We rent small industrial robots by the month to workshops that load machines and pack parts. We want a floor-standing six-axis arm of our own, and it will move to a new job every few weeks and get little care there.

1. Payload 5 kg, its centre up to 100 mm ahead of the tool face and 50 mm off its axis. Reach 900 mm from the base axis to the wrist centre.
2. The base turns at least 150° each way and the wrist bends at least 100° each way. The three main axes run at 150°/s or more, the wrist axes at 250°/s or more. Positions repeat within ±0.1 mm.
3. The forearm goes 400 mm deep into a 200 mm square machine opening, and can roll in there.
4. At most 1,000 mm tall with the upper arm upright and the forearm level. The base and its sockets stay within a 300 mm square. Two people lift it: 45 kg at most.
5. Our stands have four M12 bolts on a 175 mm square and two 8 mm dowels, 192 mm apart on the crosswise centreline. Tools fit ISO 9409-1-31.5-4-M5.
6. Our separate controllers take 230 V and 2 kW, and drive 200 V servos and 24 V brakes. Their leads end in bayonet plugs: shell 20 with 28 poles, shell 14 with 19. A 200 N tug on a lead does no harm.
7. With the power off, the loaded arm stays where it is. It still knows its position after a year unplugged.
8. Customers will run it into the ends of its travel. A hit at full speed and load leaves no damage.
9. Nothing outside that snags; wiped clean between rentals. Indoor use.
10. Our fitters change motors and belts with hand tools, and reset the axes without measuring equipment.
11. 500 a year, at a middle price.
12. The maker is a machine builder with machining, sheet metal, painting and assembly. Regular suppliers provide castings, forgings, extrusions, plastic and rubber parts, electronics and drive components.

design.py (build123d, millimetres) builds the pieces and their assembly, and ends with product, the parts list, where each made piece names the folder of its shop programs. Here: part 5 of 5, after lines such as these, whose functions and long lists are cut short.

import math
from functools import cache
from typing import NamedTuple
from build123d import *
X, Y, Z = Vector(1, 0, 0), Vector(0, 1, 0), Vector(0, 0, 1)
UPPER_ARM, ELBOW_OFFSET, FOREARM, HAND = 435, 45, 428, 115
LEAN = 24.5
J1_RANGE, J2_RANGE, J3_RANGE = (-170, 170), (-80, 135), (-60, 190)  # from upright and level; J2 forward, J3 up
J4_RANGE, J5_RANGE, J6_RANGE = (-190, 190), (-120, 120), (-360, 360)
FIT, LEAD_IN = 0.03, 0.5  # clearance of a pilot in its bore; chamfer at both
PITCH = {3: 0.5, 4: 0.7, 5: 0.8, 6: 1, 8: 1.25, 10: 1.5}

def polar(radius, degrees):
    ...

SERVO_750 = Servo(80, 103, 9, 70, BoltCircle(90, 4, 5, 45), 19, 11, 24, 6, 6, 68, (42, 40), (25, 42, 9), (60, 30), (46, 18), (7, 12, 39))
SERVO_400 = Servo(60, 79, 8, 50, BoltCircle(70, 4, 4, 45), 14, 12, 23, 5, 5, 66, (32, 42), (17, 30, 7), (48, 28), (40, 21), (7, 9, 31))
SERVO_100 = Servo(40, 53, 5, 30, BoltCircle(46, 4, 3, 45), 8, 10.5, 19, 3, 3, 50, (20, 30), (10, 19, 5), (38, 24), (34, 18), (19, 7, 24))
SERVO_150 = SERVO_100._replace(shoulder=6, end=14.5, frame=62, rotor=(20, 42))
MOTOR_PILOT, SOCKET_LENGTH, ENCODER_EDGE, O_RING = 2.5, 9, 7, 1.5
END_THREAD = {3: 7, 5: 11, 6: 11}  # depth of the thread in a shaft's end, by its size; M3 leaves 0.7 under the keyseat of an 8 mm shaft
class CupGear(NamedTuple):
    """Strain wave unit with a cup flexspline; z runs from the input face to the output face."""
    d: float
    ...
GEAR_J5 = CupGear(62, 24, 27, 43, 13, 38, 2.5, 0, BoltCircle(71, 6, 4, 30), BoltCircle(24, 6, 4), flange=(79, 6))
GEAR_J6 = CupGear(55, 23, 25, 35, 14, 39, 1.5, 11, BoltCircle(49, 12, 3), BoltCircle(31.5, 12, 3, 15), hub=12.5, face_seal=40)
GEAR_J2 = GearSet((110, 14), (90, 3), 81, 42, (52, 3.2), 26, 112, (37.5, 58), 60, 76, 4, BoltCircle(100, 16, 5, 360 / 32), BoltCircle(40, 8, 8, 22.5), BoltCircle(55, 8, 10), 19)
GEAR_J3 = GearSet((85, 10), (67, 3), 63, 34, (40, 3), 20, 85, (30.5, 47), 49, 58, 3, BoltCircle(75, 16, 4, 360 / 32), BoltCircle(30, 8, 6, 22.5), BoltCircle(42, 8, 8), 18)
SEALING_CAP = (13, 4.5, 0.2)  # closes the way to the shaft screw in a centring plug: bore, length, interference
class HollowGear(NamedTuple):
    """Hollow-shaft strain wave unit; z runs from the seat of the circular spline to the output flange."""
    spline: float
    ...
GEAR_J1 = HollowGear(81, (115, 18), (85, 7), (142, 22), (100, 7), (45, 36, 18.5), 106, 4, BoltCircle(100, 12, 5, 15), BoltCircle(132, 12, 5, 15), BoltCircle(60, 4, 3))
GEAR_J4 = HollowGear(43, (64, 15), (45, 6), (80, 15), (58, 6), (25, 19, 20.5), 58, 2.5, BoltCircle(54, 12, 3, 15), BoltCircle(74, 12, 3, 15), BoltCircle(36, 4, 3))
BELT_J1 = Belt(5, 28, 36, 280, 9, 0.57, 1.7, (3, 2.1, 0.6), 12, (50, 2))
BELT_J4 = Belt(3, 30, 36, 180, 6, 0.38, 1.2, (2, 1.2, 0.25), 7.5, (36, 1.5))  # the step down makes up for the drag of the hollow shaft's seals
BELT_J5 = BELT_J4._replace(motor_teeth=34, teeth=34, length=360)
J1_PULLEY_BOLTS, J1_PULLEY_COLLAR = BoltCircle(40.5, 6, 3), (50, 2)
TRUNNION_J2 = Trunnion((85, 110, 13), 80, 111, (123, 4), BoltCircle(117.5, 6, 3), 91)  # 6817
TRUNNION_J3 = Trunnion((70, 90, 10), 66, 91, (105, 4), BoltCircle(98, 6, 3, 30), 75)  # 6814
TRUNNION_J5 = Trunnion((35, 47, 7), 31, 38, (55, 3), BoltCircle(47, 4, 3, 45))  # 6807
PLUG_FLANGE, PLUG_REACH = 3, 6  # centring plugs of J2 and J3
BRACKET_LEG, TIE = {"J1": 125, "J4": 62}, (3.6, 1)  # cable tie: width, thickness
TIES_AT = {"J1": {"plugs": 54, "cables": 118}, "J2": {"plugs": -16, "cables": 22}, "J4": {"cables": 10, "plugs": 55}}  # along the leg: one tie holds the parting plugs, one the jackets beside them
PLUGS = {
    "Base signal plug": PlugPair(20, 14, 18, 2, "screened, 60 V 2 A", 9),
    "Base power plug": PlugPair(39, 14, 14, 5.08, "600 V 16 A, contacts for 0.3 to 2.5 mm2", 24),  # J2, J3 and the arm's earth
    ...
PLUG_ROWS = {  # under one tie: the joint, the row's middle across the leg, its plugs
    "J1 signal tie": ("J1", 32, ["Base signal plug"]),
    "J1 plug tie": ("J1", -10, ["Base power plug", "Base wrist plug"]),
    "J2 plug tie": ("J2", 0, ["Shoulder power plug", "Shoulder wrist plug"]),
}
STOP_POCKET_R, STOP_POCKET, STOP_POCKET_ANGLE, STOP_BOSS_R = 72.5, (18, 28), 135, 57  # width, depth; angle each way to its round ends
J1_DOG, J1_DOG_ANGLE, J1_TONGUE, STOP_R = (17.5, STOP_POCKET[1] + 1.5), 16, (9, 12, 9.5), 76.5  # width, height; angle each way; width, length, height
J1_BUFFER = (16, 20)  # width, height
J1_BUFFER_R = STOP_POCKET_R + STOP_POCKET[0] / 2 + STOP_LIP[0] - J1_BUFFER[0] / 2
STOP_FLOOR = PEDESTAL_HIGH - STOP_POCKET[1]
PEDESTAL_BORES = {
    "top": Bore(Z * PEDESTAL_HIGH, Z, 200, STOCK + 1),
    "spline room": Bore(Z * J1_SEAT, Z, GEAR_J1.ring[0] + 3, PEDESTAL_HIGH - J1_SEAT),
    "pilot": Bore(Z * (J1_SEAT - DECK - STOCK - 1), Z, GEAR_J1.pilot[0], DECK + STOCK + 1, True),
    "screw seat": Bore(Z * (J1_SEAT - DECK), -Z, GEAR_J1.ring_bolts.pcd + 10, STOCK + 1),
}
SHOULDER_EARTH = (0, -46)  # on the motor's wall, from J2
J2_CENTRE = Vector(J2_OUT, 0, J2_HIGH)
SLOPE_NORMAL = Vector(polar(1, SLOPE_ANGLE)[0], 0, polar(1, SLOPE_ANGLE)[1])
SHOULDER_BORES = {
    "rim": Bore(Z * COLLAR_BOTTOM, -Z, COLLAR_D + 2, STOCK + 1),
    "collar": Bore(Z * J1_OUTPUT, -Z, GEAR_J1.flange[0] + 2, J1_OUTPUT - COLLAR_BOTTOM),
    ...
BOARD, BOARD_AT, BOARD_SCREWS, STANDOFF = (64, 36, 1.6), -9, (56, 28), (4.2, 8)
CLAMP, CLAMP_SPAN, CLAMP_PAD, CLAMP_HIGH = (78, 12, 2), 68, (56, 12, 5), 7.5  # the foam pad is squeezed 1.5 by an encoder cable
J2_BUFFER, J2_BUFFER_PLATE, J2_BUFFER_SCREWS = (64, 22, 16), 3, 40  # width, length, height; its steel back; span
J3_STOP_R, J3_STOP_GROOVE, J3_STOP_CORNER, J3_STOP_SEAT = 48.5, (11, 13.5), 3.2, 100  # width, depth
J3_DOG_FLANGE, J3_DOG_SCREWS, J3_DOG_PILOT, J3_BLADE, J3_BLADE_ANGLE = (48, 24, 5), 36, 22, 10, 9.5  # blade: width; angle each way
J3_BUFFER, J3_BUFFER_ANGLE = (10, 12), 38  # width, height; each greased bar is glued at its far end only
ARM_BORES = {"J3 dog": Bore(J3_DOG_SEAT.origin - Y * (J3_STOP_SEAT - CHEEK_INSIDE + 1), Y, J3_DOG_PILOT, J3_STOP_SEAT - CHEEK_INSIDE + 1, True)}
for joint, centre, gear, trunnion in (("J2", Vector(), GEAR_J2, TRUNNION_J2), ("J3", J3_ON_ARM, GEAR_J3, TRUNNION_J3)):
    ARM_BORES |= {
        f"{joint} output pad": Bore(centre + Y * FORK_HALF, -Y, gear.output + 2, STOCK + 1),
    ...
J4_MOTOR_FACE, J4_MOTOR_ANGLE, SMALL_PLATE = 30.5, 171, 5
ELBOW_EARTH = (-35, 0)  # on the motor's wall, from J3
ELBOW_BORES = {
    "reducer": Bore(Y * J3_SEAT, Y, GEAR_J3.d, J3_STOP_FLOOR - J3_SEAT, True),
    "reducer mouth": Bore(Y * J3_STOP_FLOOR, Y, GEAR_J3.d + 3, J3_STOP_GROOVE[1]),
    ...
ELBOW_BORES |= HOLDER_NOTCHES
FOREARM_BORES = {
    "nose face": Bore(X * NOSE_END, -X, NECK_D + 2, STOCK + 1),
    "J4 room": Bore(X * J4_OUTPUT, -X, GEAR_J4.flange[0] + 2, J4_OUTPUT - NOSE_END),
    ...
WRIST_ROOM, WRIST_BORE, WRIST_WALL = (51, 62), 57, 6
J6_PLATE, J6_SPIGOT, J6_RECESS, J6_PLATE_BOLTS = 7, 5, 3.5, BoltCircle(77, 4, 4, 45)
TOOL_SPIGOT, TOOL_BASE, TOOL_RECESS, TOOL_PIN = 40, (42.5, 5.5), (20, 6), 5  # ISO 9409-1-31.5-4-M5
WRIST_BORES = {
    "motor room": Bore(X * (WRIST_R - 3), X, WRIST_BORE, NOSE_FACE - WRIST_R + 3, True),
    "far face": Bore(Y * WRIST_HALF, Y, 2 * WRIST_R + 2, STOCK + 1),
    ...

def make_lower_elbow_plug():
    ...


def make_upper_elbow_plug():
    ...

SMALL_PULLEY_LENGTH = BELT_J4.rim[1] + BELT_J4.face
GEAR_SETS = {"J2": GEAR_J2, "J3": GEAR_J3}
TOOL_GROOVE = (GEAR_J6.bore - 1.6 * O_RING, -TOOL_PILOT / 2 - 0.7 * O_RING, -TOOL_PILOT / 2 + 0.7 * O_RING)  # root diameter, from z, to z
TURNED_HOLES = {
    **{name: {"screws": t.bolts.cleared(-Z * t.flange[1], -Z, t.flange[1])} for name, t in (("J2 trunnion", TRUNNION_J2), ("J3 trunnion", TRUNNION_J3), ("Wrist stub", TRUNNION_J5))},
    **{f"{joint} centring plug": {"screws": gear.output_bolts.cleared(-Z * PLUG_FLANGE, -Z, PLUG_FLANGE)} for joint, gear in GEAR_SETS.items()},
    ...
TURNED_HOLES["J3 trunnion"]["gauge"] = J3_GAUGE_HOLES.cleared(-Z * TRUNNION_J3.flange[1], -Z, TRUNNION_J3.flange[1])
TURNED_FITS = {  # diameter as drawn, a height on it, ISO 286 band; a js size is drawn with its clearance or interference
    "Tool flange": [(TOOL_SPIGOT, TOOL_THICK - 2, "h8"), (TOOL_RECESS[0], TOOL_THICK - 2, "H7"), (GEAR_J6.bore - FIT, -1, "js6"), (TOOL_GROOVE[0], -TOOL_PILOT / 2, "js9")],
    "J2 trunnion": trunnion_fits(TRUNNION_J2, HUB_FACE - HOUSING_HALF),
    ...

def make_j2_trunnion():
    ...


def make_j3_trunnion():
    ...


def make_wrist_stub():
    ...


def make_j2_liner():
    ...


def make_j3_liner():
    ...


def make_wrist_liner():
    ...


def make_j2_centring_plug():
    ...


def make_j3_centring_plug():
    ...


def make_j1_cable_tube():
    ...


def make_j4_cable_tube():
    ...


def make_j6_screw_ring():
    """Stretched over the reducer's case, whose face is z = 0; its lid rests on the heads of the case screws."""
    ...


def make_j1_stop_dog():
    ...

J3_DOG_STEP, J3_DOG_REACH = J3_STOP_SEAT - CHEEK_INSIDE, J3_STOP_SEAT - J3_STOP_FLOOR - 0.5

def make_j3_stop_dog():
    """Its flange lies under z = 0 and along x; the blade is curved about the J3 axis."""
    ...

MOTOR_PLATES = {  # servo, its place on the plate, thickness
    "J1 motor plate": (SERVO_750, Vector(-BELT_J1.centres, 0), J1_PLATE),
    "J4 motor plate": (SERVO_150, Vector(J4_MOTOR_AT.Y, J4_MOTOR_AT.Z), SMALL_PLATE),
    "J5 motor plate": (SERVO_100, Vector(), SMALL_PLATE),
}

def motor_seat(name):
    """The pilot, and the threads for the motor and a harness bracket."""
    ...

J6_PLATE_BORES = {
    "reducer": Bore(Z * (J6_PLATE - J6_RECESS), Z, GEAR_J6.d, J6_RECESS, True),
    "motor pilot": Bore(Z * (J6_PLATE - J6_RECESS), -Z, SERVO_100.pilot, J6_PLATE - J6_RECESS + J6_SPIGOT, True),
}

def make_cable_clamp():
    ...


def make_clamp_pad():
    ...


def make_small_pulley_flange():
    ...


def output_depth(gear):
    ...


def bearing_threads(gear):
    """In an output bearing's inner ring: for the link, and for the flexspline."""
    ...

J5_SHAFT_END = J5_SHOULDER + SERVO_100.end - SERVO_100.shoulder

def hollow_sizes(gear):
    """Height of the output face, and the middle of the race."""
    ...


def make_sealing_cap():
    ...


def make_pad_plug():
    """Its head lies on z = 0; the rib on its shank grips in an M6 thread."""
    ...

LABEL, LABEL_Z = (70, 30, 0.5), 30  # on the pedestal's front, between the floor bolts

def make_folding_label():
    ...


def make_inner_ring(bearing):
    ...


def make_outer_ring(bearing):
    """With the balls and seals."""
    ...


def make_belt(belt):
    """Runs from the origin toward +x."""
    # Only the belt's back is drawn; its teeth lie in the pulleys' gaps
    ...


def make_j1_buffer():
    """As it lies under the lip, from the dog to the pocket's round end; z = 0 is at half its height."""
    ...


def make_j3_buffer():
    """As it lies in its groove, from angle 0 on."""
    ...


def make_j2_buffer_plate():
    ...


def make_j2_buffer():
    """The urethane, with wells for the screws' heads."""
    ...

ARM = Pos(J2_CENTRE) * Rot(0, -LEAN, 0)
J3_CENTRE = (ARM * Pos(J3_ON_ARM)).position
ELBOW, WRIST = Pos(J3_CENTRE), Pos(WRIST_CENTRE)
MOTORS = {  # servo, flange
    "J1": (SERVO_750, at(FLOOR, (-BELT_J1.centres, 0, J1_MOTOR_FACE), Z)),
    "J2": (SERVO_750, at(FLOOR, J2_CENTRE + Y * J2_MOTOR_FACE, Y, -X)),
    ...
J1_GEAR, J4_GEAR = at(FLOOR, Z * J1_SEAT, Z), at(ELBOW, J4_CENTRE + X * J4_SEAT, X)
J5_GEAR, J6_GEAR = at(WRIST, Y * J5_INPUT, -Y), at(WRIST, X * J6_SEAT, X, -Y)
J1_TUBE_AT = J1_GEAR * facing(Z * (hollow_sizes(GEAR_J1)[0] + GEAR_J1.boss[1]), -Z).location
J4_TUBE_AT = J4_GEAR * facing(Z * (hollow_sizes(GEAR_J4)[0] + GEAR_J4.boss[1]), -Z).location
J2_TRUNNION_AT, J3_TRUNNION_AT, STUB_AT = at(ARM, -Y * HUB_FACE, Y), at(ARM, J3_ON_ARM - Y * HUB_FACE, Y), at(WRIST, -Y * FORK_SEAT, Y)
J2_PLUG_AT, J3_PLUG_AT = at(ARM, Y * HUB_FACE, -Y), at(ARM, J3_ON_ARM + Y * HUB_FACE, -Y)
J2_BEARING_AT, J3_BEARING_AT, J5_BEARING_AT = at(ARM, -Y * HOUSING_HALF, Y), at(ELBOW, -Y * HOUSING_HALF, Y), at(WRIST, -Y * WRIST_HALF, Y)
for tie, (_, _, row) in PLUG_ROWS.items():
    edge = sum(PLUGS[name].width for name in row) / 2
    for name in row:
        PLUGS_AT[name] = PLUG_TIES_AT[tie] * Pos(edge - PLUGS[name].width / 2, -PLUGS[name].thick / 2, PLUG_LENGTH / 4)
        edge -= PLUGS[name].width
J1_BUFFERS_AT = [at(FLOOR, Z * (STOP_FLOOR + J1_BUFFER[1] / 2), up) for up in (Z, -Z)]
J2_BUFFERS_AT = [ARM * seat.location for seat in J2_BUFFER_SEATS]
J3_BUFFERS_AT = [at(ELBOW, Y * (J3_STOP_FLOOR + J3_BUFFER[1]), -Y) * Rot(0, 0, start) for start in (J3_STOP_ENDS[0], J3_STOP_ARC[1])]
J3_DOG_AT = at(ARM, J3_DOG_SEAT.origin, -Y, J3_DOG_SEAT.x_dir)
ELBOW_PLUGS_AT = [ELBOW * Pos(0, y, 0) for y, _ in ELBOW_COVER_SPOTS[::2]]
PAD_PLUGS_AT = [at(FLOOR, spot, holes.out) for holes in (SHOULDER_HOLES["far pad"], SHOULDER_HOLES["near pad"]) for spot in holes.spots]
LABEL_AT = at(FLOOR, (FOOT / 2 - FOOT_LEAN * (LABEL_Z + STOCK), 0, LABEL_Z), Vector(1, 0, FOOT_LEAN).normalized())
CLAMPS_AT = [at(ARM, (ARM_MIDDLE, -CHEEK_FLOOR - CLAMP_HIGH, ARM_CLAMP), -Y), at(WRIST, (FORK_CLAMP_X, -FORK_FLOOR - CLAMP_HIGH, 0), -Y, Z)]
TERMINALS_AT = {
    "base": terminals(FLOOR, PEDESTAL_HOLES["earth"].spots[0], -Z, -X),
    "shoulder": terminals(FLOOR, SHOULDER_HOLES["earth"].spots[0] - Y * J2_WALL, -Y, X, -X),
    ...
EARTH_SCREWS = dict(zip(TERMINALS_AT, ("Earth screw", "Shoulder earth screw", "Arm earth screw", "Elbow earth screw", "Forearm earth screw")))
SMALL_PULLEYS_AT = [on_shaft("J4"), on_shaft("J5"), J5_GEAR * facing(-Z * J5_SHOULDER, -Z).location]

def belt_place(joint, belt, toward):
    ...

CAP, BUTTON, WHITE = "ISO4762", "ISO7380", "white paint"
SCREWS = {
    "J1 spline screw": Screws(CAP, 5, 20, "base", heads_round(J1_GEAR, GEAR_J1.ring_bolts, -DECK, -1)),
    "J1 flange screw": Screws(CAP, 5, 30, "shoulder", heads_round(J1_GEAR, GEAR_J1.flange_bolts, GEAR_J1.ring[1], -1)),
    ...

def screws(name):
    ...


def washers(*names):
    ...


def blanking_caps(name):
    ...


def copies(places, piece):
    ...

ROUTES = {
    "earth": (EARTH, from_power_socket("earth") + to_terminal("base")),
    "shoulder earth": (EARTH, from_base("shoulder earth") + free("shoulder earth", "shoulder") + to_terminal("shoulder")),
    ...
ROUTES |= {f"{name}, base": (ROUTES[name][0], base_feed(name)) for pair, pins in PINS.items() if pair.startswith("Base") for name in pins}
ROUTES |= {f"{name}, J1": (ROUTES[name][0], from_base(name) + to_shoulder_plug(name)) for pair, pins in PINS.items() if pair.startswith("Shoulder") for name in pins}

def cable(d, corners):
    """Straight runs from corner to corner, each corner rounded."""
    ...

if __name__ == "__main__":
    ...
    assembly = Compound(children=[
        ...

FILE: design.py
        *copies([place * Pos(0, 0, SMALL_PULLEY_LENGTH) for place in SMALL_PULLEYS_AT], make_small_pulley_flange()),  # Small pulley flange
        belt_place("J1", BELT_J1, X) * make_belt(BELT_J1),  # J1 belt-1
        belt_place("J4", BELT_J4, -Vector(0, *polar(1, J4_MOTOR_ANGLE))) * make_belt(BELT_J4),  # J4 belt-1
        belt_place("J5", BELT_J5, X) * make_belt(BELT_J5),  # J5 belt-1
        J1_TUBE_AT * make_j1_cable_tube(),  # J1 cable tube-1
        J4_TUBE_AT * make_j4_cable_tube(),  # J4 cable tube-1
        J2_PLUG_AT * make_j2_centring_plug(),  # J2 centring plug-1
        J3_PLUG_AT * make_j3_centring_plug(),  # J3 centring plug-1
        *copies([place * Pos(0, 0, -PLUG_FLANGE) for place in (J2_PLUG_AT, J3_PLUG_AT)], make_sealing_cap()),  # Sealing cap
        J2_TRUNNION_AT * make_j2_trunnion(),  # J2 trunnion-1
        J3_TRUNNION_AT * make_j3_trunnion(),  # J3 trunnion-1
        STUB_AT * make_wrist_stub(),  # Wrist stub-1
        J2_TRUNNION_AT * Pos(0, 0, -TRUNNION_J2.flange[1]) * make_j2_liner(),  # J2 liner-1

        J3_TRUNNION_AT * Pos(0, 0, -TRUNNION_J3.flange[1]) * make_j3_liner(),  # J3 liner-1
        STUB_AT * Pos(0, 0, -TRUNNION_J5.flange[1]) * make_wrist_liner(),  # Wrist liner-1
        J2_BEARING_AT * make_inner_ring(TRUNNION_J2.bearing),  # J2 support bearing inner ring-1
        J2_BEARING_AT * make_outer_ring(TRUNNION_J2.bearing),  # J2 support bearing outer ring-1
        J3_BEARING_AT * make_inner_ring(TRUNNION_J3.bearing),  # J3 support bearing inner ring-1
        J3_BEARING_AT * make_outer_ring(TRUNNION_J3.bearing),  # J3 support bearing outer ring-1
        J5_BEARING_AT * make_inner_ring(TRUNNION_J5.bearing),  # J5 support bearing inner ring-1
        J5_BEARING_AT * make_outer_ring(TRUNNION_J5.bearing),  # J5 support bearing outer ring-1
        *copies(CLAMPS_AT, make_cable_clamp()),  # Cable clamp
        *copies([place * Pos(0, 0, -CLAMP_PAD[2]) for place in CLAMPS_AT], make_clamp_pad()),  # Clamp pad
        Pos(STOP_POCKET_R, 0, STOP_FLOOR) * make_j1_stop_dog(),  # J1 stop dog-1
        *copies(J1_BUFFERS_AT, make_j1_buffer()),  # J1 buffer
        *copies(J2_BUFFERS_AT, make_j2_buffer_plate()),  # J2 buffer plate
        *copies([place * Pos(0, 0, J2_BUFFER_PLATE) for place in J2_BUFFERS_AT], make_j2_buffer()),  # J2 buffer
        J3_DOG_AT * make_j3_stop_dog(),  # J3 stop dog-1
        *copies(J3_BUFFERS_AT, make_j3_buffer()),  # J3 buffer
        *blanking_caps("Arm cover screw"),  # Arm screw cap
        *blanking_caps("Forearm cover screw"),  # Forearm screw cap
        *copies(ELBOW_PLUGS_AT, make_upper_elbow_plug()),  # Upper elbow plug
        *copies(ELBOW_PLUGS_AT, make_lower_elbow_plug()),  # Lower elbow plug
        *copies(PAD_PLUGS_AT, make_pad_plug()),  # Pad plug
        J6_GEAR * Pos(0, 0, GEAR_J6.case) * make_j6_screw_ring(),  # J6 screw ring-1
        LABEL_AT * make_folding_label(),  # Folding label-1
        *washers("J1 plate screw"),  # Washer M6
        *washers("J4 plate screw", "J5 plate screw", *EARTH_SCREWS.values()),  # Washer M4
        *screws("J1 spline screw"),  # J1 spline screw
        *screws("J1 flange screw"),  # J1 flange screw
        *screws("J1 tube screw with thread lock"),  # J1 tube screw with thread lock
        *screws("J1 pulley screw with thread lock"),  # J1 pulley screw with thread lock
        *screws("J1 motor screw with thread lock"),  # J1 motor screw with thread lock
        *screws("J1 shaft screw with thread lock"),  # J1 shaft screw with thread lock
        *screws("J1 plate screw"),  # J1 plate screw
        *screws("J1 belt tension screw"),  # J1 belt tension screw
        *screws("Earth screw"),  # Earth screw
        *screws("Shoulder earth screw"),  # Shoulder earth screw
        *screws("Arm earth screw"),  # Arm earth screw
        *screws("Elbow earth screw"),  # Elbow earth screw
        *screws("Forearm earth screw"),  # Forearm earth screw
        *screws("J1 bracket screw"),  # J1 bracket screw
        *screws("Bottom screw"),  # Bottom screw
        *screws("Panel screw"),  # Panel screw
        *screws("Socket screw"),  # Socket screw
        *screws("J2 motor screw with thread lock"),  # J2 motor screw with thread lock
        *screws("J2 case screw with thread lock"),  # J2 case screw with thread lock
        *screws("J2 flexspline screw with thread lock"),  # J2 flexspline screw with thread lock
        *screws("J2 shaft screw with thread lock"),  # J2 shaft screw with thread lock
        *screws("J2 output screw"),  # J2 output screw
        *screws("J2 trunnion screw"),  # J2 trunnion screw
        *screws("Tie plate screw"),  # Tie plate screw
        *screws("Lid screw"),  # Lid screw
        *screws("Board screw"),  # Board screw
        *screws("J3 motor screw with thread lock"),  # J3 motor screw with thread lock
        *screws("J3 case screw with thread lock"),  # J3 case screw with thread lock
        *screws("J3 flexspline screw with thread lock"),  # J3 flexspline screw with thread lock
        *screws("J3 shaft screw with thread lock"),  # J3 shaft screw with thread lock
        *screws("J3 output screw"),  # J3 output screw
        *screws("J3 trunnion screw"),  # J3 trunnion screw
        *screws("J2 buffer screw with thread lock"),  # J2 buffer screw with thread lock
        *screws("J3 dog screw with thread lock"),  # J3 dog screw with thread lock
        *screws("Arm clamp screw"),  # Arm clamp screw
        *screws("Arm cover screw"),  # Arm cover screw
        *screws("J4 spline screw"),  # J4 spline screw
        *screws("J4 flange screw"),  # J4 flange screw
        *screws("J4 tube screw with thread lock"),  # J4 tube screw with thread lock
        *screws("J4 set screw with thread lock"),  # J4 set screw with thread lock
        *screws("J4 motor screw with thread lock"),  # J4 motor screw with thread lock
        *screws("J4 shaft screw with thread lock"),  # J4 shaft screw with thread lock
        *screws("J4 plate screw"),  # J4 plate screw
        *screws("J4 bracket screw"),  # J4 bracket screw
        *screws("Elbow cover screw"),  # Elbow cover screw
        *screws("J5 case screw with thread lock"),  # J5 case screw with thread lock
        *screws("J5 output screw"),  # J5 output screw
        *screws("J5 motor screw with thread lock"),  # J5 motor screw with thread lock
        *screws("J5 shaft screw with thread lock"),  # J5 shaft screw with thread lock
        *screws("J5 input screw with thread lock"),  # J5 input screw with thread lock
        *screws("J5 plate screw"),  # J5 plate screw
        *screws("Stub screw"),  # Stub screw
        *screws("Fork clamp screw"),  # Fork clamp screw
        *screws("Fork bracket screw"),  # Fork bracket screw
        *screws("Forearm cover screw"),  # Forearm cover screw
        *screws("J6 motor screw with thread lock"),  # J6 motor screw with thread lock
        *screws("J6 case screw with thread lock"),  # J6 case screw with thread lock
        *screws("J6 shaft screw with thread lock"),  # J6 shaft screw with thread lock
        *screws("J6 plate screw with thread lock"),  # J6 plate screw with thread lock
        *screws("Tool flange screw"),  # Tool flange screw
    ])

    def named(piece, count=1, first=1):
        return [f"{piece}-{k}" for k in range(first, first + count)]

    def screw_names(*names):
        return [copy for name in names for copy in named(name, len(SCREWS[name].places))]

    def world(place, point=(0, 0, 0)):
        return list((place * Pos(point)).position)

    # ------------------------------------------------------------ pieces
    CAST, ALLOY = "aluminium A356-T6", "aluminium 6061-T6"
    made = {
        "Pedestal": (CAST, "#4a4a4c paint"),
        **dict.fromkeys(["Shoulder", "Upper arm", "Elbow housing", "Forearm", "Wrist body"], (CAST, WHITE)),
        **dict.fromkeys(["Near arm cover", "Far arm cover", "Elbow cover", "Forearm cover"], ("ABS", "white plastic")),
        "J6 plate": (ALLOY, "#38383a anodised aluminium"),
        **dict.fromkeys(["Tool flange", "J2 centring plug", "J3 centring plug", "J2 flexspline clamp", "J3 flexspline clamp", "J2 trunnion", "J3 trunnion", "Wrist stub", "J3 stop dog"],
                        ("steel C45", "blackened steel")),
        "J1 stop dog": ("alloy steel 42CrMo4", "blackened steel"),
        **dict.fromkeys(["J1 motor plate", "J4 motor plate", "J5 motor plate", "J2 gear spacer", "J3 gear spacer"], (ALLOY, "aluminium")),
        **dict.fromkeys(["J1 motor pulley", "J1 reducer pulley", "J4 motor pulley", "J4 reducer pulley", "Small pulley"], (ALLOY, "anodised aluminium")),
        **dict.fromkeys(["J1 cable tube", "J4 cable tube", "J2 liner", "J3 liner", "Wrist liner"], ("acetal (POM)", "white plastic")),
        **dict.fromkeys(["J3 cable holder", "Wrist cable holder", "J6 screw ring"], ("rubber", "black rubber")),
        **dict.fromkeys(["Upper elbow plug", "Lower elbow plug"], ("rubber", "white rubber")),
        **dict.fromkeys(["Bottom plate", "Connector plate", "Cable clamp", "J1 harness bracket", "J2 tie plate", "J4 harness bracket", "Small pulley flange"], ("steel DC01", "zinc steel")),
        "J1 pulley flange": ("structural steel S355", "zinc steel"),
        "Shoulder lid": ("aluminium 5052-H32", WHITE),
        **dict.fromkeys(["Lid gasket", "Clamp pad"], ("foam", "black rubber")),
        "Battery board": ("FR4", "green plastic"),
    }
    pieces = {name: {"folder": name.lower().replace(" ", "_"), "material": material, "finish": finish} for name, (material, finish) in made.items()}

    def tapped(spots, d, way, depth):
        return [{"male": False, "d": d, "pitch": PITCH[d], "from": list(spot), "to": list(spot + way * depth)} for spot in spots]

    MOTOR_PARTS = {"frame": ("aluminium", "black paint"), "stator": ("copper", "copper"), "rotor": ("steel", "steel"),
                   "brake": ("steel", "dark grey paint"), "encoder": ("PA6", "red plastic"), "bearing": ("steel", "steel"), "key": ("steel", "steel")}
    WATTS = {SERVO_750: 750, SERVO_400: 400, SERVO_150: 150, SERVO_100: 100}
    for servo, torque, brake, grams in ((SERVO_750, 2.39, 3.2, (480, 950, 700, 430, 60, 40, 3)), (SERVO_400, 1.27, 1.5, (260, 520, 380, 260, 44, 18, 2)),
                                        (SERVO_150, 0.48, 0.48, (110, 250, 155, 130, 25, 5, 0.5)), (SERVO_100, 0.32, 0.32, (90, 190, 125, 130, 25, 5, 0.5))):
        unit = f"AC servo motor {WATTS[servo]} W 200 V, {torque} N m, 3000 rpm (6000 at most), {servo.side} flange, short keyed shaft with oil seal, with 24 V brake {brake} N m and 17-bit multi-turn absolute encoder"
        for (part, (material, finish)), mass in zip(MOTOR_PARTS.items(), grams):
            pieces[f"Motor {WATTS[servo]} W {part}"] = {"bought": unit, "material": material, "finish": finish, "grams": mass}
        pieces[f"Motor {WATTS[servo]} W rotor"]["threads"] = tapped([Z * servo.end], servo.end_screw, -Z, END_THREAD[servo.end_screw])

    GEAR_PARTS = ("circular spline", "flexspline", "wave generator", "crossed roller bearing", "lip seal", "O-ring")
    GEARS = {  # unit, build, size, ratio, grams of its parts
        "J1": (GEAR_J1, "high-torque, hollow shaft", 32, 100, (1330, 2070, 720, 80, 6, 1)),
        "J2": (GEAR_J2, "high-torque cup type, Oldham coupling in the hub", 32, 100, (440, 110, 340)),
        "J3": (GEAR_J3, "high-torque cup type, Oldham coupling in the hub", 25, 100, (190, 60, 170)),
        "J4": (GEAR_J4, "hollow shaft", 17, 80, (330, 460, 185, 18, 3, 1)),
        "J5": (GEAR_J5, "flat, with input shaft", 17, 80, (390, 130, 85, 12, 2)),
        "J6": (GEAR_J6, "flat", 14, 50, (200, 100, 44, 5, 1, 1)),
    }
    for joint, (gear, build, size, ratio, grams) in GEARS.items():
        unit = f"strain wave reducer size {size}, {ratio}:1, {build}, " + (f"component set D{gear.ring[0]} without case or bearing" if joint in GEAR_SETS else "with crossed roller output bearing")
        for part, mass in zip(GEAR_PARTS, grams):
            soft = part in GEAR_PARTS[-2:]
            pieces[f"{joint} {part}"] = {"bought": unit, "material": "rubber NBR" if soft else "steel", "finish": "black rubber" if soft else "blackened steel" if joint == "J6" else "steel", "grams": mass}
        if isinstance(gear, CupGear):
            pieces[f"{joint} flexspline"]["threads"] = tapped(gear.output_bolts.spots(Z * gear.length, Z), gear.output_bolts.thread, -Z, output_depth(gear))
        elif isinstance(gear, HollowGear):
            pieces[f"{joint} circular spline"]["threads"] = tapped(gear.ring_bolts.spots(Vector(), Z), gear.ring_bolts.thread, Z, 12)
            pieces[f"{joint} flexspline"]["threads"] = tapped(gear.tube_bolts.spots(Z * (hollow_sizes(gear)[0] + gear.boss[1]), Z), gear.tube_bolts.thread, -Z, 7)
    pieces["J1 wave generator"]["threads"] = tapped(J1_PULLEY_BOLTS.spots(-Z * GEAR_J1.shaft[2], Z), 3, Z, 8)
    pieces["J5 wave generator"]["threads"] = tapped([-Z * J5_SHAFT_END], SERVO_100.end_screw, Z, END_THREAD[SERVO_100.end_screw])
    pieces["J5 key"] = pieces["Motor 100 W key"] | {"bought": pieces["J5 wave generator"]["bought"]}

    BEARING_PARTS = ("output bearing outer ring", "output bearing inner ring", "crossed roller bearing", "lip seal")
    for (joint, gear), grams in zip(GEAR_SETS.items(), ((640, 430, 60, 4), (280, 210, 26, 3))):
        unit = f"crossed roller bearing {gear.bore} x {gear.d} x {gear.length - gear.outer[0]} for a size {GEARS[joint][2]} cup gear, preloaded, with mounting holes and lip seal"
        for part, mass in zip(BEARING_PARTS, grams):
            pieces[f"{joint} {part}"] = {"bought": unit, "material": "rubber NBR" if part == "lip seal" else "steel", "finish": "black rubber" if part == "lip seal" else "steel", "grams": mass}
        pieces[f"{joint} output bearing inner ring"]["threads"] = [thread for holes in bearing_threads(gear) for thread in tapped(holes.spots, holes.d, -holes.out, holes.depth)]
        pieces[f"{joint} O-ring"] = {"bought": f"O-ring {int(gear.d - 1.6 * O_RING)} x {O_RING}, NBR 70", "material": "rubber NBR", "finish": "black rubber"}
    for joint, trunnion, number, grams in (("J2", TRUNNION_J2, 6817, 270), ("J3", TRUNNION_J3, 6814, 135), ("J5", TRUNNION_J5, 6807, 28)):
        for part, share in (("inner", 0.4), ("outer", 0.6)):
            pieces[f"{joint} support bearing {part} ring"] = {"bought": "ball bearing {}-2RS, {} x {} x {}".format(number, *trunnion.bearing), "material": "steel", "finish": "steel", "grams": round(grams * share)}
    for joint, belt in (("J1", BELT_J1), ("J4", BELT_J4), ("J5", BELT_J5)):
        pieces[f"{joint} belt"] = {"bought": f"toothed belt HTD {belt.length}-{belt.pitch}M-{belt.width}, {belt.pitch} mm pitch, {belt.width} wide", "material": "rubber CR", "finish": "black rubber"}
    PAD = "urethane stopper pad {} x {} x {}, 90 Shore A, bonded on a steel plate".format(*J2_BUFFER)
    pieces |= {
        **{name: {"bought": "urethane buffer bar {} x {}, {}, {:.0f} long".format(*size, hardness, length), "material": "TPU", "finish": "grey plastic"}
           for name, size, hardness, length in (("J1 buffer", J1_BUFFER, "90 Shore A", J1_BUFFER_R * math.radians(STOP_POCKET_ANGLE - J1_DOG_ANGLE) + J1_BUFFER[0] / 2),
                                                ("J3 buffer", J3_BUFFER, "60 Shore D", J3_STOP_R * math.radians(J3_BUFFER_ANGLE)))},
        "J2 buffer": {"bought": PAD, "material": "TPU", "finish": "white plastic"},
        "J2 buffer plate": {"bought": PAD, "material": "steel", "finish": "zinc steel"},
        "Power socket": {"bought": "bayonet flange socket, shell 20, keyed, 28 poles, 250 V 13 A", "material": "zinc", "finish": "nickel", "grams": 65},
        "Signal socket": {"bought": "bayonet flange socket, shell 14, keyed, 19 poles, 60 V 5 A", "material": "zinc", "finish": "nickel", "grams": 35},
        **{name: {"bought": f"latching wire-to-wire plug pair, keyed, {pair.poles} poles, {pair.pitch} mm pitch, {pair.rating}", "material": "PA6 V0",
                  "finish": "grey plastic" if "signal" in name else "black plastic", "grams": pair.grams} for name, pair in PLUGS.items()},
        "Sealing cap": {"bought": "rubber-covered sealing cap {} x {}".format(*SEALING_CAP), "material": "rubber NBR", "finish": "black rubber"},
        "Pad plug": {"bought": "push-in plug for an M6 thread, ribbed shank, flat head 10 x 1", "material": "LDPE", "finish": "white plastic"},
        "Folding label": {"bought": "self-adhesive aluminium label {} x {}, printed with the pose for unbolting: J2 -30, J3 -50, J4 and J5 0 degrees".format(*LABEL), "material": "aluminium", "finish": "yellow paint"},
        "Tool flange O-ring": {"bought": f"O-ring {TOOL_GROOVE[0] - 0.1:g} x {O_RING}, NBR 70", "material": "rubber NBR", "finish": "black rubber"},
        "Earth terminal": {"bought": "crimp ring terminal M4, 1.5 mm2", "material": "copper", "finish": "tin"},
        "J1 grommet": {"bought": "slit rubber insert for eight cables, 30 x 12", "material": "rubber NBR", "finish": "black rubber"},
        **{name: {"bought": "cable tie 3.6 x 200", "material": "PA6", "finish": "black plastic", "flexible": True} for name in (*PLUG_ROWS, "J4 plug tie", *(f"{joint} cable tie" for joint in TIES_AT))},
        "Standoff": {"bought": f"STANDOFF M3x{STANDOFF[1]}"},
        "Backup cell": {"bought": "primary lithium cell ER14505, 3.6 V, with leads and keyed plug", "material": "steel", "finish": "purple plastic", "grams": 19},
        "Cell clip": {"bought": "self-adhesive nylon clip for a 14.5 mm cell", "material": "PA6", "finish": "black plastic", "flexible": True},
        **{name: {"bought": f"flush blanking cap with a pry notch and a slit, ribbed skirt for an M{d} counterbore", "material": "LDPE", "finish": "white plastic"} for name, d in (("Arm screw cap", 4), ("Forearm screw cap", 3))},
        "Washer M6": {"bought": "ISO7089 M6"},
        "Washer M4": {"bought": "ISO7089 M4"},
        **{name: {"bought": f"{s.standard} M{s.d}x{s.length}", **({"finish": s.finish} if s.finish else {})} for name, s in SCREWS.items()},
    }

    # ------------------------------------------------------------ bodies and joints
    def motor(joint, *parts):
        """The copies of one joint's motor."""
        servo = MOTORS[joint][0]
        k = [name for name, (kind, _) in MOTORS.items() if kind is servo].index(joint) + 1
        return [copy for part in parts or MOTOR_PARTS for copy in (named(f"Motor {WATTS[servo]} W bearing", 2, 2 * k - 1) if part == "bearing" else [f"Motor {WATTS[servo]} W {part}-{k}"])]

    def reducer(joint, *parts):
        return [f"{joint} {part}-1" for part in parts or (*GEAR_PARTS, "key") if f"{joint} {part}" in pieces]

    def support(joint, *rings):
        return [f"{joint} support bearing {part} ring-1" for part in rings or ("inner", "outer")]

    def earth_parts(link):
        """The terminals and the washer under a link's earth screw."""
        k = list(TERMINALS_AT).index(link)
        return [*named("Earth terminal", len(TERMINALS_AT[link]), 1 + sum(map(len, list(TERMINALS_AT.values())[:k]))), f"Washer M4-{8 + k}"]

    TURNING = ("rotor", "key")
    STILL, CASE = [part for part in MOTOR_PARTS if part not in TURNING], ("circular spline", "gear spacer", "output bearing outer ring", "crossed roller bearing", "lip seal", "O-ring")
    HOLLOW_CASE, OUTPUT = ("circular spline", "crossed roller bearing", "O-ring"), ("flexspline", "flexspline clamp", "output bearing inner ring")
    bodies = {
        "base": ["Pedestal-1", "Folding label-1", "Bottom plate-1", "Connector plate-1", "Power socket-1", "Signal socket-1", "J1 motor plate-1", "J1 belt-1", "J1 stop dog-1", *named("J1 buffer", 2),
                 "J1 harness bracket-1", "Base power plug-1", "Base wrist plug-1", "Base signal plug-1", "J1 plug tie-1", "J1 signal tie-1", "J1 cable tie-1", *named("Washer M6", 4),
                 *motor("J1", *STILL), *reducer("J1", *HOLLOW_CASE)],
        "shoulder": ["Shoulder-1", *named("Pad plug", 4), "J1 cable tube-1", "J1 grommet-1", "Shoulder lid-1", "Lid gasket-1", "Battery board-1", "Cell clip-1", "Backup cell-1", *named("Standoff", 4),
                     "J2 tie plate-1", "Shoulder power plug-1", "Shoulder wrist plug-1", "J2 plug tie-1", "J2 cable tie-1",
                     *reducer("J1", "flexspline", "lip seal"), *motor("J2", *STILL), *reducer("J2", *CASE), *support("J2", "outer")],
        "upper arm": ["Upper arm-1", "Near arm cover-1", "Far arm cover-1", "J2 trunnion-1", "J3 trunnion-1", "J2 liner-1", "J3 liner-1", "J2 centring plug-1", "J3 centring plug-1",
                      *named("J2 buffer", 2), *named("J2 buffer plate", 2), "J3 stop dog-1", *named("Arm screw cap", 8), "Cable clamp-1", "Clamp pad-1", *named("Sealing cap", 2),
                      *reducer("J2", *OUTPUT), *reducer("J3", *OUTPUT), *support("J2", "inner"), *support("J3", "inner")],
        "elbow": ["Elbow housing-1", "Elbow cover-1", *named("Upper elbow plug", 2), *named("Lower elbow plug", 2), "J4 motor plate-1", "J4 belt-1", "J4 harness bracket-1", "Forearm power plug-1", "Forearm signal plug-1", "J4 plug tie-1", "J4 cable tie-1",
                  "J3 cable holder-1", *named("J3 buffer", 2), *named("Washer M4", 3), *motor("J3", *STILL), *motor("J4", *STILL),
                  *reducer("J3", *CASE), *reducer("J4", *HOLLOW_CASE), *support("J3", "outer")],
        "forearm": ["Forearm-1", *named("Forearm cover", 2), *named("Forearm screw cap", 12), "J4 cable tube-1", "J4 harness bracket-2", "J4 cable tie-2", "J5 motor plate-1", "J5 belt-1", "Wrist stub-1",
                    "Wrist liner-1", "Cable clamp-2", "Clamp pad-2", *named("Washer M4", 4, 4),
                    *reducer("J4", "flexspline", "lip seal"), *motor("J5", *STILL), *reducer("J5", *CASE), *support("J5", "inner")],
        "wrist": ["Wrist body-1", "J6 plate-1", "J6 screw ring-1", "Wrist cable holder-1", *reducer("J5", "flexspline"), *support("J5", "outer"), *motor("J6", *STILL), *reducer("J6", *CASE)],
        "flange": ["Tool flange-1", "Tool flange O-ring-1", *reducer("J6", "flexspline")],
        "J1 input": ["J1 wave generator-1", "J1 reducer pulley-1"],
        "J1 motor": [*motor("J1", *TURNING), "J1 motor pulley-1", "J1 pulley flange-1"],
        "J2 input": ["J2 wave generator-1", *motor("J2", *TURNING)],
        "J3 input": ["J3 wave generator-1", *motor("J3", *TURNING)],
        "J4 input": ["J4 wave generator-1", "J4 reducer pulley-1"],
        "J4 motor": [*motor("J4", *TURNING), "J4 motor pulley-1", "Small pulley flange-1"],
        "J5 input": ["J5 wave generator-1", "J5 key-1", "Small pulley-2", "Small pulley flange-3"],
        "J5 motor": [*motor("J5", *TURNING), "Small pulley-1", "Small pulley flange-2"],
        "J6 input": ["J6 wave generator-1", *motor("J6", *TURNING)],
    }
    for name, s in SCREWS.items():
        bodies[s.body] += screw_names(name)
    for link in TERMINALS_AT:
        bodies[link] += earth_parts(link)

    AXES = {  # on, moves, where, direction, range from the pose as drawn, body that carries the motor
        "J1": ("base", "shoulder", J1_GEAR, Z, J1_RANGE, "base"),
        "J2": ("shoulder", "upper arm", ARM, Y, [angle + LEAN for angle in J2_RANGE], "shoulder"),
        "J3": ("upper arm", "elbow", ELBOW, -Y, [angle + LEAN for angle in J3_RANGE], "elbow"),
        "J4": ("elbow", "forearm", J4_GEAR, X, J4_RANGE, "elbow"),
        "J5": ("forearm", "wrist", WRIST, Y, J5_RANGE, "forearm"),
        "J6": ("wrist", "flange", J6_GEAR, X, J6_RANGE, "wrist"),
    }
    BELTS = {"J1": ("J1 motor pulley-1", "J1 reducer pulley-1"), "J4": ("J4 motor pulley-1", "J4 reducer pulley-1"), "J5": ("Small pulley-1", "Small pulley-2")}
    joints = [{"name": name, "type": "hinge", "on": on, "moves": moves, "at": world(place), "axis": list(axis), "range": list(travel)} for name, (on, moves, place, axis, travel, _) in AXES.items()]
    couples = []
    for name, (on, _, place, axis, _, carrier) in AXES.items():
        joints.append({"name": f"{name} input", "type": "hinge", "on": carrier, "moves": f"{name} input", "at": world(place), "axis": list(axis)})
        couples.append({"follows": f"{name} input", "drive": name, "ratio": GEARS[name][3] * (-1 if carrier == on else 1), "between": reducer(name, "wave generator", "flexspline"), "unit": True})
        if name in BELTS:
            joints.append({"name": f"{name} motor", "type": "hinge", "on": carrier, "moves": f"{name} motor", "at": world(MOTORS[name][1]), "axis": list(axis)})
            couples.append({"follows": f"{name} motor", "drive": f"{name} input", "between": list(BELTS[name]), "belt": f"{name} belt-1"})

    # At the joint. Rated: within what the motor gives through belt and gear at 70% (J4 less 0.25 N m for its seals), and within the
    # gear's rated torque (178, 178, 87, 22, 15 and 3.7 N m). Peak: the controller's limit, within the gear's repeated peak.
    # J4 gives (0.48 x 36/30 - 0.25) x 80 x 0.7 = 18 N m, and at full speed its motor runs at 4800 rpm.
    RATINGS = {"J1": (150, 250, 210), "J2": (167, 300, 180), "J3": (87, 110, 240), "J4": (17, 25, 300), "J5": (15, 25, 300), "J6": (3.7, 12, 480)}
    drives = [{"joint": name, "by": motor(name, "stator", "rotor"), "rated": rated, "peak": peak, "speed": speed, "brake": True} for name, (rated, peak, speed) in RATINGS.items()]

    # ------------------------------------------------------------ order of assembly
    def put(copies, way=None, travel=60):
        return {"put": [copies] if isinstance(copies, str) else copies, **({"from": list(way), "travel": travel} if way else {})}

    def fasten(name, travel=60, part=slice(None)):
        return put(screw_names(name)[part], SCREWS[name].places[part][0].z_axis.direction, travel)

    def group(name, *steps):
        return {"group": name, "steps": list(steps)}

    def belt(joint):
        return {"put": [f"{joint} belt-1"], "in_place": "wound"}  # an endless belt, laid over a pulley while it is slack

    def belt_drive(joint, pulley, flange, way, *more):
        return group(f"{joint} motor", put(f"{joint} motor plate-1"), put(motor(joint), -way), fasten(f"{joint} motor screw with thread lock", 130),
                     put(pulley, way), put(flange, way), fasten(f"{joint} shaft screw with thread lock"), *more)

    def earth(link, travel=60, inward=None):
        """Under a motor's wall the terminals come down the middle of the bore, and are then moved aside."""
        *rings, washer = earth_parts(link)
        way = TERMINALS_AT[link][0].z_axis.direction
        laid = [{"put": [copy], "path": [list(way * 10), [-inward[0], 0, -inward[1]], list(way * travel)]} if inward else put(copy, way, travel) for copy in rings]
        return [*laid, put(washer, way, travel), fasten(EARTH_SCREWS[link], travel + 10)]

    def gear_set(joint):
        # The gear is built up on its bearing and greased. Its faces, the motor's flange and the centring plug are sealed with liquid gasket,
        # the through threads with thread lock
        stacked = ("O-ring", "gear spacer", "circular spline", "wave generator")
        return [group(f"{joint} gear", put(reducer(joint, *BEARING_PARTS)), put(f"{joint} flexspline-1", -Y), put(f"{joint} flexspline clamp-1", -Y),
                      fasten(f"{joint} flexspline screw with thread lock"), *(put(copy, -Y) for copy in reducer(joint, *stacked))),
                put(f"@{joint} gear", Y, 80), fasten(f"{joint} case screw with thread lock", 80)]

    def fork(joint):
        # The fork goes on over a housing that has neither motor nor cables yet. The motor follows through the near cheek, and its shaft screw
        # through the centring plug. It is changed the same way, with the link propped and the trunnion slid back along the loom
        return [put(f"{joint} centring plug-1", Y), fasten(f"{joint} output screw"), put(motor(joint), -Y, 200), fasten(f"{joint} motor screw with thread lock", 160),
                fasten(f"{joint} shaft screw with thread lock", 90), put(f"Sealing cap-{list(GEAR_SETS).index(joint) + 1}", Y)]

    def trunnion_in(joint):
        return [put(f"@{joint} trunnion", -Y), fasten(f"{joint} trunnion screw")]

    def tie(copy):
        return {"put": [copy], "in_place": "tied"}

    def base_plug(name):
        return {"put": [f"{name}-1"], "path": [[0, 0, 1], [90, 0, 0], [0, 0, -80]]}

    def shoulder_plug(name):
        return {"put": [f"{name}-1"], "path": [[0, 0, 45], list(SLOPE_NORMAL * 70)]}

    def j1_buffer(k, side):
        """Down into the pocket a little short of its end, out under the lip, and along."""
        middle = Vector(*polar(1, side * (STOP_POCKET_ANGLE + J1_DOG_ANGLE - 14) / 2))
        return {"put": [f"J1 buffer-{k}"], "turn": {"at": [0, 0, 0], "axis": [0, 0, -side], "angle": 10}, "path": [list(middle * -4.5), [0, 0, 60]]}

    def j2_buffer(k):
        return [put([f"J2 buffer plate-{k + 1}", f"J2 buffer-{k + 1}"], J2_BUFFERS_AT[k].z_axis.direction, 190), fasten("J2 buffer screw with thread lock", 190, slice(2 * k, 2 * k + 2))]

    def cap_names(link, part):
        return named(f"{link} screw cap", part.stop)[part]

    SIDE_COVERS = {"Near arm cover-1": (-Y, "Arm", slice(0, 4)), "Far arm cover-1": (Y, "Arm", slice(4, 8)), "Forearm cover-1": (-Y, "Forearm", slice(0, 6)), "Forearm cover-2": (Y, "Forearm", slice(6, 12))}
    ALONG_ARM = (J3_CENTRE - J2_CENTRE).normalized()
    LINED = {"J2 trunnion": "J2 liner", "J3 trunnion": "J3 liner", "Wrist stub": "Wrist liner"}
    order = [
        put("Pedestal-1"), j1_buffer(1, 1), j1_buffer(2, -1), put("J1 stop dog-1", Z),
        *(group(f"{joint} trunnion", put(f"{joint} trunnion-1"), put(support(joint), Y), put(f"{joint} liner-1", -Y)) for joint in GEAR_SETS),
        group("Wrist stub", put("Wrist stub-1"), put("Wrist liner-1", -Y)),
        group("J1 reducer", put(reducer("J1")), put("J1 cable tube-1", Z, 100), fasten("J1 tube screw with thread lock"), put("J1 reducer pulley-1", -Z), fasten("J1 pulley screw with thread lock")),
        group("shoulder", put("Shoulder-1"), {"put": ["J2 tie plate-1"], "path": [[0, 0, 1], [40, 0, 0], [0, 0, -70]]}, fasten("Tie plate screw", 90),
              put("@J1 reducer", -Z), fasten("J1 flange screw"), *earth("shoulder", 130, SHOULDER_EARTH), *gear_set("J2")),
        put("@shoulder", Z, 80), fasten("J1 spline screw", 220), put("J1 grommet-1", -Z, 260),
        # The belt goes in on the motor's pulley, with the plate pushed toward the axis, and slips over the reducer's, which has no flange
        belt_drive("J1", "J1 motor pulley-1", "J1 pulley flange-1", Z, belt("J1")), put("@J1 motor", -Z, 200), put(named("Washer M6", 4), -Z, 170), fasten("J1 plate screw", 190),
        fasten("J1 belt tension screw"), *earth("base", 180),
        group("connectors", put("Connector plate-1"), put(["Power socket-1", "Signal socket-1"], -X), fasten("Socket screw"), put("J1 harness bracket-1", X), fasten("J1 bracket screw", 130)),
        {"put": ["@connectors"], "path": [[-20, 0, 0], [0, 4, 8], [-120, 0, 0]]}, fasten("Panel screw"), *(base_plug(name) for name in PLUGS if name.startswith("Base")),
        tie("J1 plug tie-1"), tie("J1 signal tie-1"), tie("J1 cable tie-1"), put("Bottom plate-1", -Z), fasten("Bottom screw"),
        group("upper arm", put("Upper arm-1"), *j2_buffer(0), *j2_buffer(1)), put("@upper arm", ALONG_ARM, 180), *fork("J2"),
        group("tool flange", put("Tool flange-1"), put("Tool flange O-ring-1", -X)),
        # The motor's flange is sealed with liquid gasket
        group("J6 drive", put("J6 plate-1"), put(motor("J6"), -X), fasten("J6 motor screw with thread lock", 100), put(reducer("J6"), X), fasten("J6 case screw with thread lock"),
              fasten("J6 shaft screw with thread lock"), put("@tool flange", X), fasten("Tool flange screw"), put("J6 screw ring-1", X)),
        group("J4 reducer", put(reducer("J4")), put("J4 cable tube-1", X, 80), fasten("J4 tube screw with thread lock"), put("J4 reducer pulley-1", -X),
              fasten("J4 set screw with thread lock", 20, slice(0, 1)), fasten("J4 set screw with thread lock", 20, slice(1, 2))),
        group("wrist body", put("Wrist body-1"), put(support("J5"), -Y)),
        group("fork bracket", put("J4 harness bracket-2"), tie("J4 cable tie-2")),
        belt_drive("J5", "Small pulley-1", "Small pulley flange-2", Y),
        group("forearm", put("Forearm-1"), put("@wrist body", X, 100), put(reducer("J5"), Y), fasten("J5 case screw with thread lock"), fasten("J5 output screw", 120),
              put("Small pulley-2", Y), put("Small pulley flange-3", Y), fasten("J5 input screw with thread lock"),
              put("@J5 motor", Y, 120), belt("J5"), put(named("Washer M4", 4, 4), Y), fasten("J5 plate screw"),
              put("@J6 drive", X, 110), fasten("J6 plate screw with thread lock"), put("@J4 reducer", -X), fasten("J4 flange screw"), put("@fork bracket", -Y, 80), fasten("Fork bracket screw"),
              # The J6 motor's sockets now face the open stub bore. Its leads, with the stub slipped over them, are plugged in there; holder and stub follow
              put("Wrist cable holder-1", -Y), put("@Wrist stub", -Y), fasten("Stub screw")),
        belt_drive("J4", "J4 motor pulley-1", "Small pulley flange-1", X, belt("J4"), put("J4 harness bracket-1", -X, 140), fasten("J4 bracket screw", 140), tie("J4 cable tie-1")),
        group("elbow", put("Elbow housing-1"), put(named("J3 buffer", 2), Y), put("@forearm", X), fasten("J4 spline screw", 160), *earth("elbow", 130, ELBOW_EARTH), *gear_set("J3"),
              put("@J4 motor", -X, 150), put(named("Washer M4", 3), -X, 120), fasten("J4 plate screw", 130),
              put("Forearm power plug-1", -X, 120), put("Forearm signal plug-1", -X, 120), tie("J4 plug tie-1")),
        put("@elbow", ALONG_ARM, 160), *fork("J3"), put("J3 stop dog-1", Y), fasten("J3 dog screw with thread lock"),
        # The arm's loom comes finished and tested, with both trunnions slipped over it. Its ends go in beside the two motors and are plugged
        # through the shoulder's lid and the elbow's hatch. Ties and clamps are closed with each joint at the middle of its range
        *(shoulder_plug(name) for name in PLUGS if name.startswith("Shoulder")), put("J3 cable holder-1", -Y), *trunnion_in("J2"), *trunnion_in("J3"), tie("J2 plug tie-1"), tie("J2 cable tie-1"),
        *(group(f"clamp {k}", put(f"Cable clamp-{k}"), put(f"Clamp pad-{k}", Y)) for k in (1, 2)),
        *(put(f"@clamp {k}", -Y) for k in (1, 2)), fasten("Arm clamp screw"), fasten("Fork clamp screw"),
        *earth("upper arm"), *earth("forearm"),
        group("lid", put("Shoulder lid-1"), put(named("Standoff", 4), SLOPE_NORMAL), put("Battery board-1", -SLOPE_NORMAL), fasten("Board screw"),
              put("Cell clip-1", -SLOPE_NORMAL), put("Backup cell-1", Y)),
        put("Lid gasket-1", SLOPE_NORMAL, 25), put("@lid", SLOPE_NORMAL, 25), fasten("Lid screw", 15),
        put("Elbow cover-1", -X), fasten("Elbow cover screw"), put([*named("Upper elbow plug", 2), *named("Lower elbow plug", 2)], -X),
        put(named("Pad plug", 2), Y), put(named("Pad plug", 2, 3), -Y), put("Folding label-1", X),
        *(step for cover, (way, link, part) in SIDE_COVERS.items() for step in (put(cover, way), fasten(f"{link} cover screw", 45, part), put(cap_names(link, part), way, 20))),
    ]

    def seats(bores, position=0.06):
        """The pilots of a link are H7; the wrist's bearing seat, which is drawn tight, comes out near N7."""
        return [{"at": list(b.floor + b.out * (b.height - 1)), "d": b.d, "size": "JS7" if b is WRIST_BORES["bearing"] else "H7", "position": next((band for bore, band in POSITIONS if bore is b), position), "ra": 0.8}
                for b in bores if b.fit]

    def rounds(fits):
        return [{"at": [0, 0, z], "d": d, "size": size, "ra": 0.8} for d, z, size in fits]

    # Cut in one set-up: the seats of J2's circular spline and output bearing, and those of J6, whose wave generator sits rigidly on the motor's shaft
    POSITIONS = [(SHOULDER_BORES["spline"], 0.04), (SHOULDER_BORES["reducer"], 0.04), *((bore, 0.02) for bore in J6_PLATE_BORES.values())]
    POSITIONS += [(ARM_BORES["J2 trunnion"], 0.08)]  # too wide for the boring head, and milled
    BORED = {"Pedestal": PEDESTAL_BORES, "Shoulder": SHOULDER_BORES, "Upper arm": ARM_BORES, "Elbow housing": ELBOW_BORES, "Forearm": FOREARM_BORES, "Wrist body": WRIST_BORES, "J6 plate": J6_PLATE_BORES}

    fits = {name: seats(bores.values()) for name, bores in BORED.items()} | {name: seats(motor_seat(name)[:1], 0.2) for name in MOTOR_PLATES} | {name: rounds(sizes) for name, sizes in TURNED_FITS.items()}
    fits["J6 plate"] += rounds([(WRIST_BORE - FIT, -J6_SPIGOT / 2, "js7")])
    fits["J3 stop dog"] = rounds([(J3_DOG_PILOT - FIT, J3_DOG_STEP / 2, "js8")])
    fits["Tool flange"] += [{"at": list(spot - Z * 2), "d": TOOL_PIN, "size": "H7", "position": 0.05} for spot in TURNED_HOLES["Tool flange"]["pin"].spots]
    tolerances = {name: {"general": "ISO 2768-mK", "features": features} for name, features in fits.items()}

    product = {
        "name": "Six-axis industrial robot arm, 5 kg, 900 mm",
        "yearly": 500,
        "pieces": pieces,
        "bodies": bodies,
        "joins": [
            ["J1 stop dog-1", "Pedestal-1", "rests"], *([copy, "Pedestal-1", "glue"] for copy in named("J1 buffer", 2)), ["J1 grommet-1", "J1 cable tube-1", "press"],
            *([f"{joint} {held} tie-1", f"{joint} harness bracket-1", "tie"] for joint in BRACKET_LEG for held in ("cable", "plug")), ["J4 cable tie-2", "J4 harness bracket-2", "tie"],
            ["J1 signal tie-1", "J1 harness bracket-1", "tie"], *([f"J2 {held} tie-1", "J2 tie plate-1", "tie"] for held in ("cable", "plug")),
            *([f"{tied}-1", f"{name}-1", "tie"] for tied, (_, _, row) in PLUG_ROWS.items() for name in row), *(["J4 plug tie-1", f"Forearm {kind} plug-1", "tie"] for kind in ("power", "signal")),
            *([f"{liner}-1", f"{trunnion}-1", "press"] for trunnion, liner in LINED.items()),
            *([f"{joint} liner-1", f"{joint} trunnion-1", "snap"] for joint in GEAR_SETS),
            *([f"{name} cable holder-1", housing, "press"] for name, housing in (("J3", "Elbow housing-1"), ("Wrist", "Wrist body-1"))),
            *([*support(joint, "inner"), f"{joint} trunnion-1", "press"] for joint in GEAR_SETS), [*support("J5", "outer"), "Wrist body-1", "press"],
            *([f"Sealing cap-{k + 1}", f"{joint} centring plug-1", "press"] for k, joint in enumerate(GEAR_SETS)),
            *([copy, "Shoulder lid-1", "press"] for copy in named("Standoff", 4)),
            *([copy, cover, "press"] for cover, (_, link, part) in SIDE_COVERS.items() for copy in cap_names(link, part)),
            *([f"J2 buffer-{k}", f"J2 buffer plate-{k}", "glue"] for k in (1, 2)), *([copy, "Elbow housing-1", "glue"] for copy in named("J3 buffer", 2)),
            *([f"Clamp pad-{k}", f"Cable clamp-{k}", "glue"] for k in (1, 2)),
            ["Cell clip-1", "Shoulder lid-1", "glue"], ["Backup cell-1", "Cell clip-1", "clamp"],
            ["J6 screw ring-1", "J6 circular spline-1", "press"], ["Folding label-1", "Pedestal-1", "glue"], *([copy, "Shoulder-1", "press"] for copy in named("Pad plug", 4)),
            *([copy, "Elbow cover-1", "press"] for end in ("Upper", "Lower") for copy in named(f"{end} elbow plug", 2)),
        ],
        "joints": joints,
        "couples": couples,
        "drives": drives,
        "tools": [{"on": "Tool flange-1", "at": world(WRIST, X * HAND), "payload_kg": 5}],
        # The controller stands in a cabinet of its own and feeds the two sockets. Its stop button takes the 230 V off all six servo
        # channels and drops the brakes' 24 V.
        # Rails: 200 V three-phase from each servo channel: J1, J2 4.8 A (14 at peak), J3 2.8 A (8.5), J4 1.6 A (4.8), J5, J6 1.1 A (3.3);
        #        the parting plugs bear these peaks, and the controller's torque limits keep J1 and J2 near 9 A, within the socket's 13;
        #        24 V, 2.2 A from the brake outputs; 5 V, 0.6 A for the encoders; 3.6 V, 0.2 mA from the backup cell.
        # Power socket: 18 phases, 6 brakes and their common return, 2 earths, 1 spare. Each joint's power cable carries its phases, its
        #        brake pair and its motor's earth (J1, J2 0.75 mm2; J3 to J6 0.34 mm2); returns and earths are spliced behind the socket.
        # Encoders: six RS-485 pairs and 5 V in the trunk from the signal socket to the battery board, then one cable to each motor. All are
        #        screened, and the screen runs on through poles of its own in socket, plugs and board, from the controller to each encoder's case.
        # The cables part in the pedestal, in the shoulder (the encoders' at the board) and behind J4, so that the belts and the upper arm
        #        come off; power and signals have separate plugs.
        # Each moving length is gripped at both ends: J1 by tie and grommet, J2 by tie and clamp, J3 and J5 by holder and clamp, J4 by two ties.
        # Earth: 1.5 mm2 from the power socket to the pedestal's earth screw, and from screw to screw through shoulder, upper arm, elbow and forearm.
        #        The wrist is bonded by the earth of the J6 motor, through the seats of motor and J6 plate, which are masked and stay bare.
        "cables": [cable(*route) for route in ROUTES.values()],
        "tolerances": tolerances,
        "order": order,
        "show": [
            {"move": {"J1": -50, "J2": 60, "J3": 25, "J5": 55}, "seconds": 1.3},
            {"move": {"J2": 80, "J3": 35, "J5": 45, "J6": 90}, "seconds": 0.7},
            {"move": {"J1": 20, "J2": 25, "J3": 50, "J4": 90, "J5": -60, "J6": -90}, "seconds": 1.3},
            {"move": {"J1": 125, "J2": 78, "J3": 33, "J4": 0, "J5": 45, "J6": 280}, "seconds": 1.5},
            {"move": {"J1": 0, "J2": 0, "J3": 0, "J4": 0, "J5": 0, "J6": 0}, "seconds": 1.4},
        ],
        "stands": False,
        "mounted": ["Pedestal-1"],
        "spec": {"grams": 37000, "volts": 230, "watts": 2000},
    }
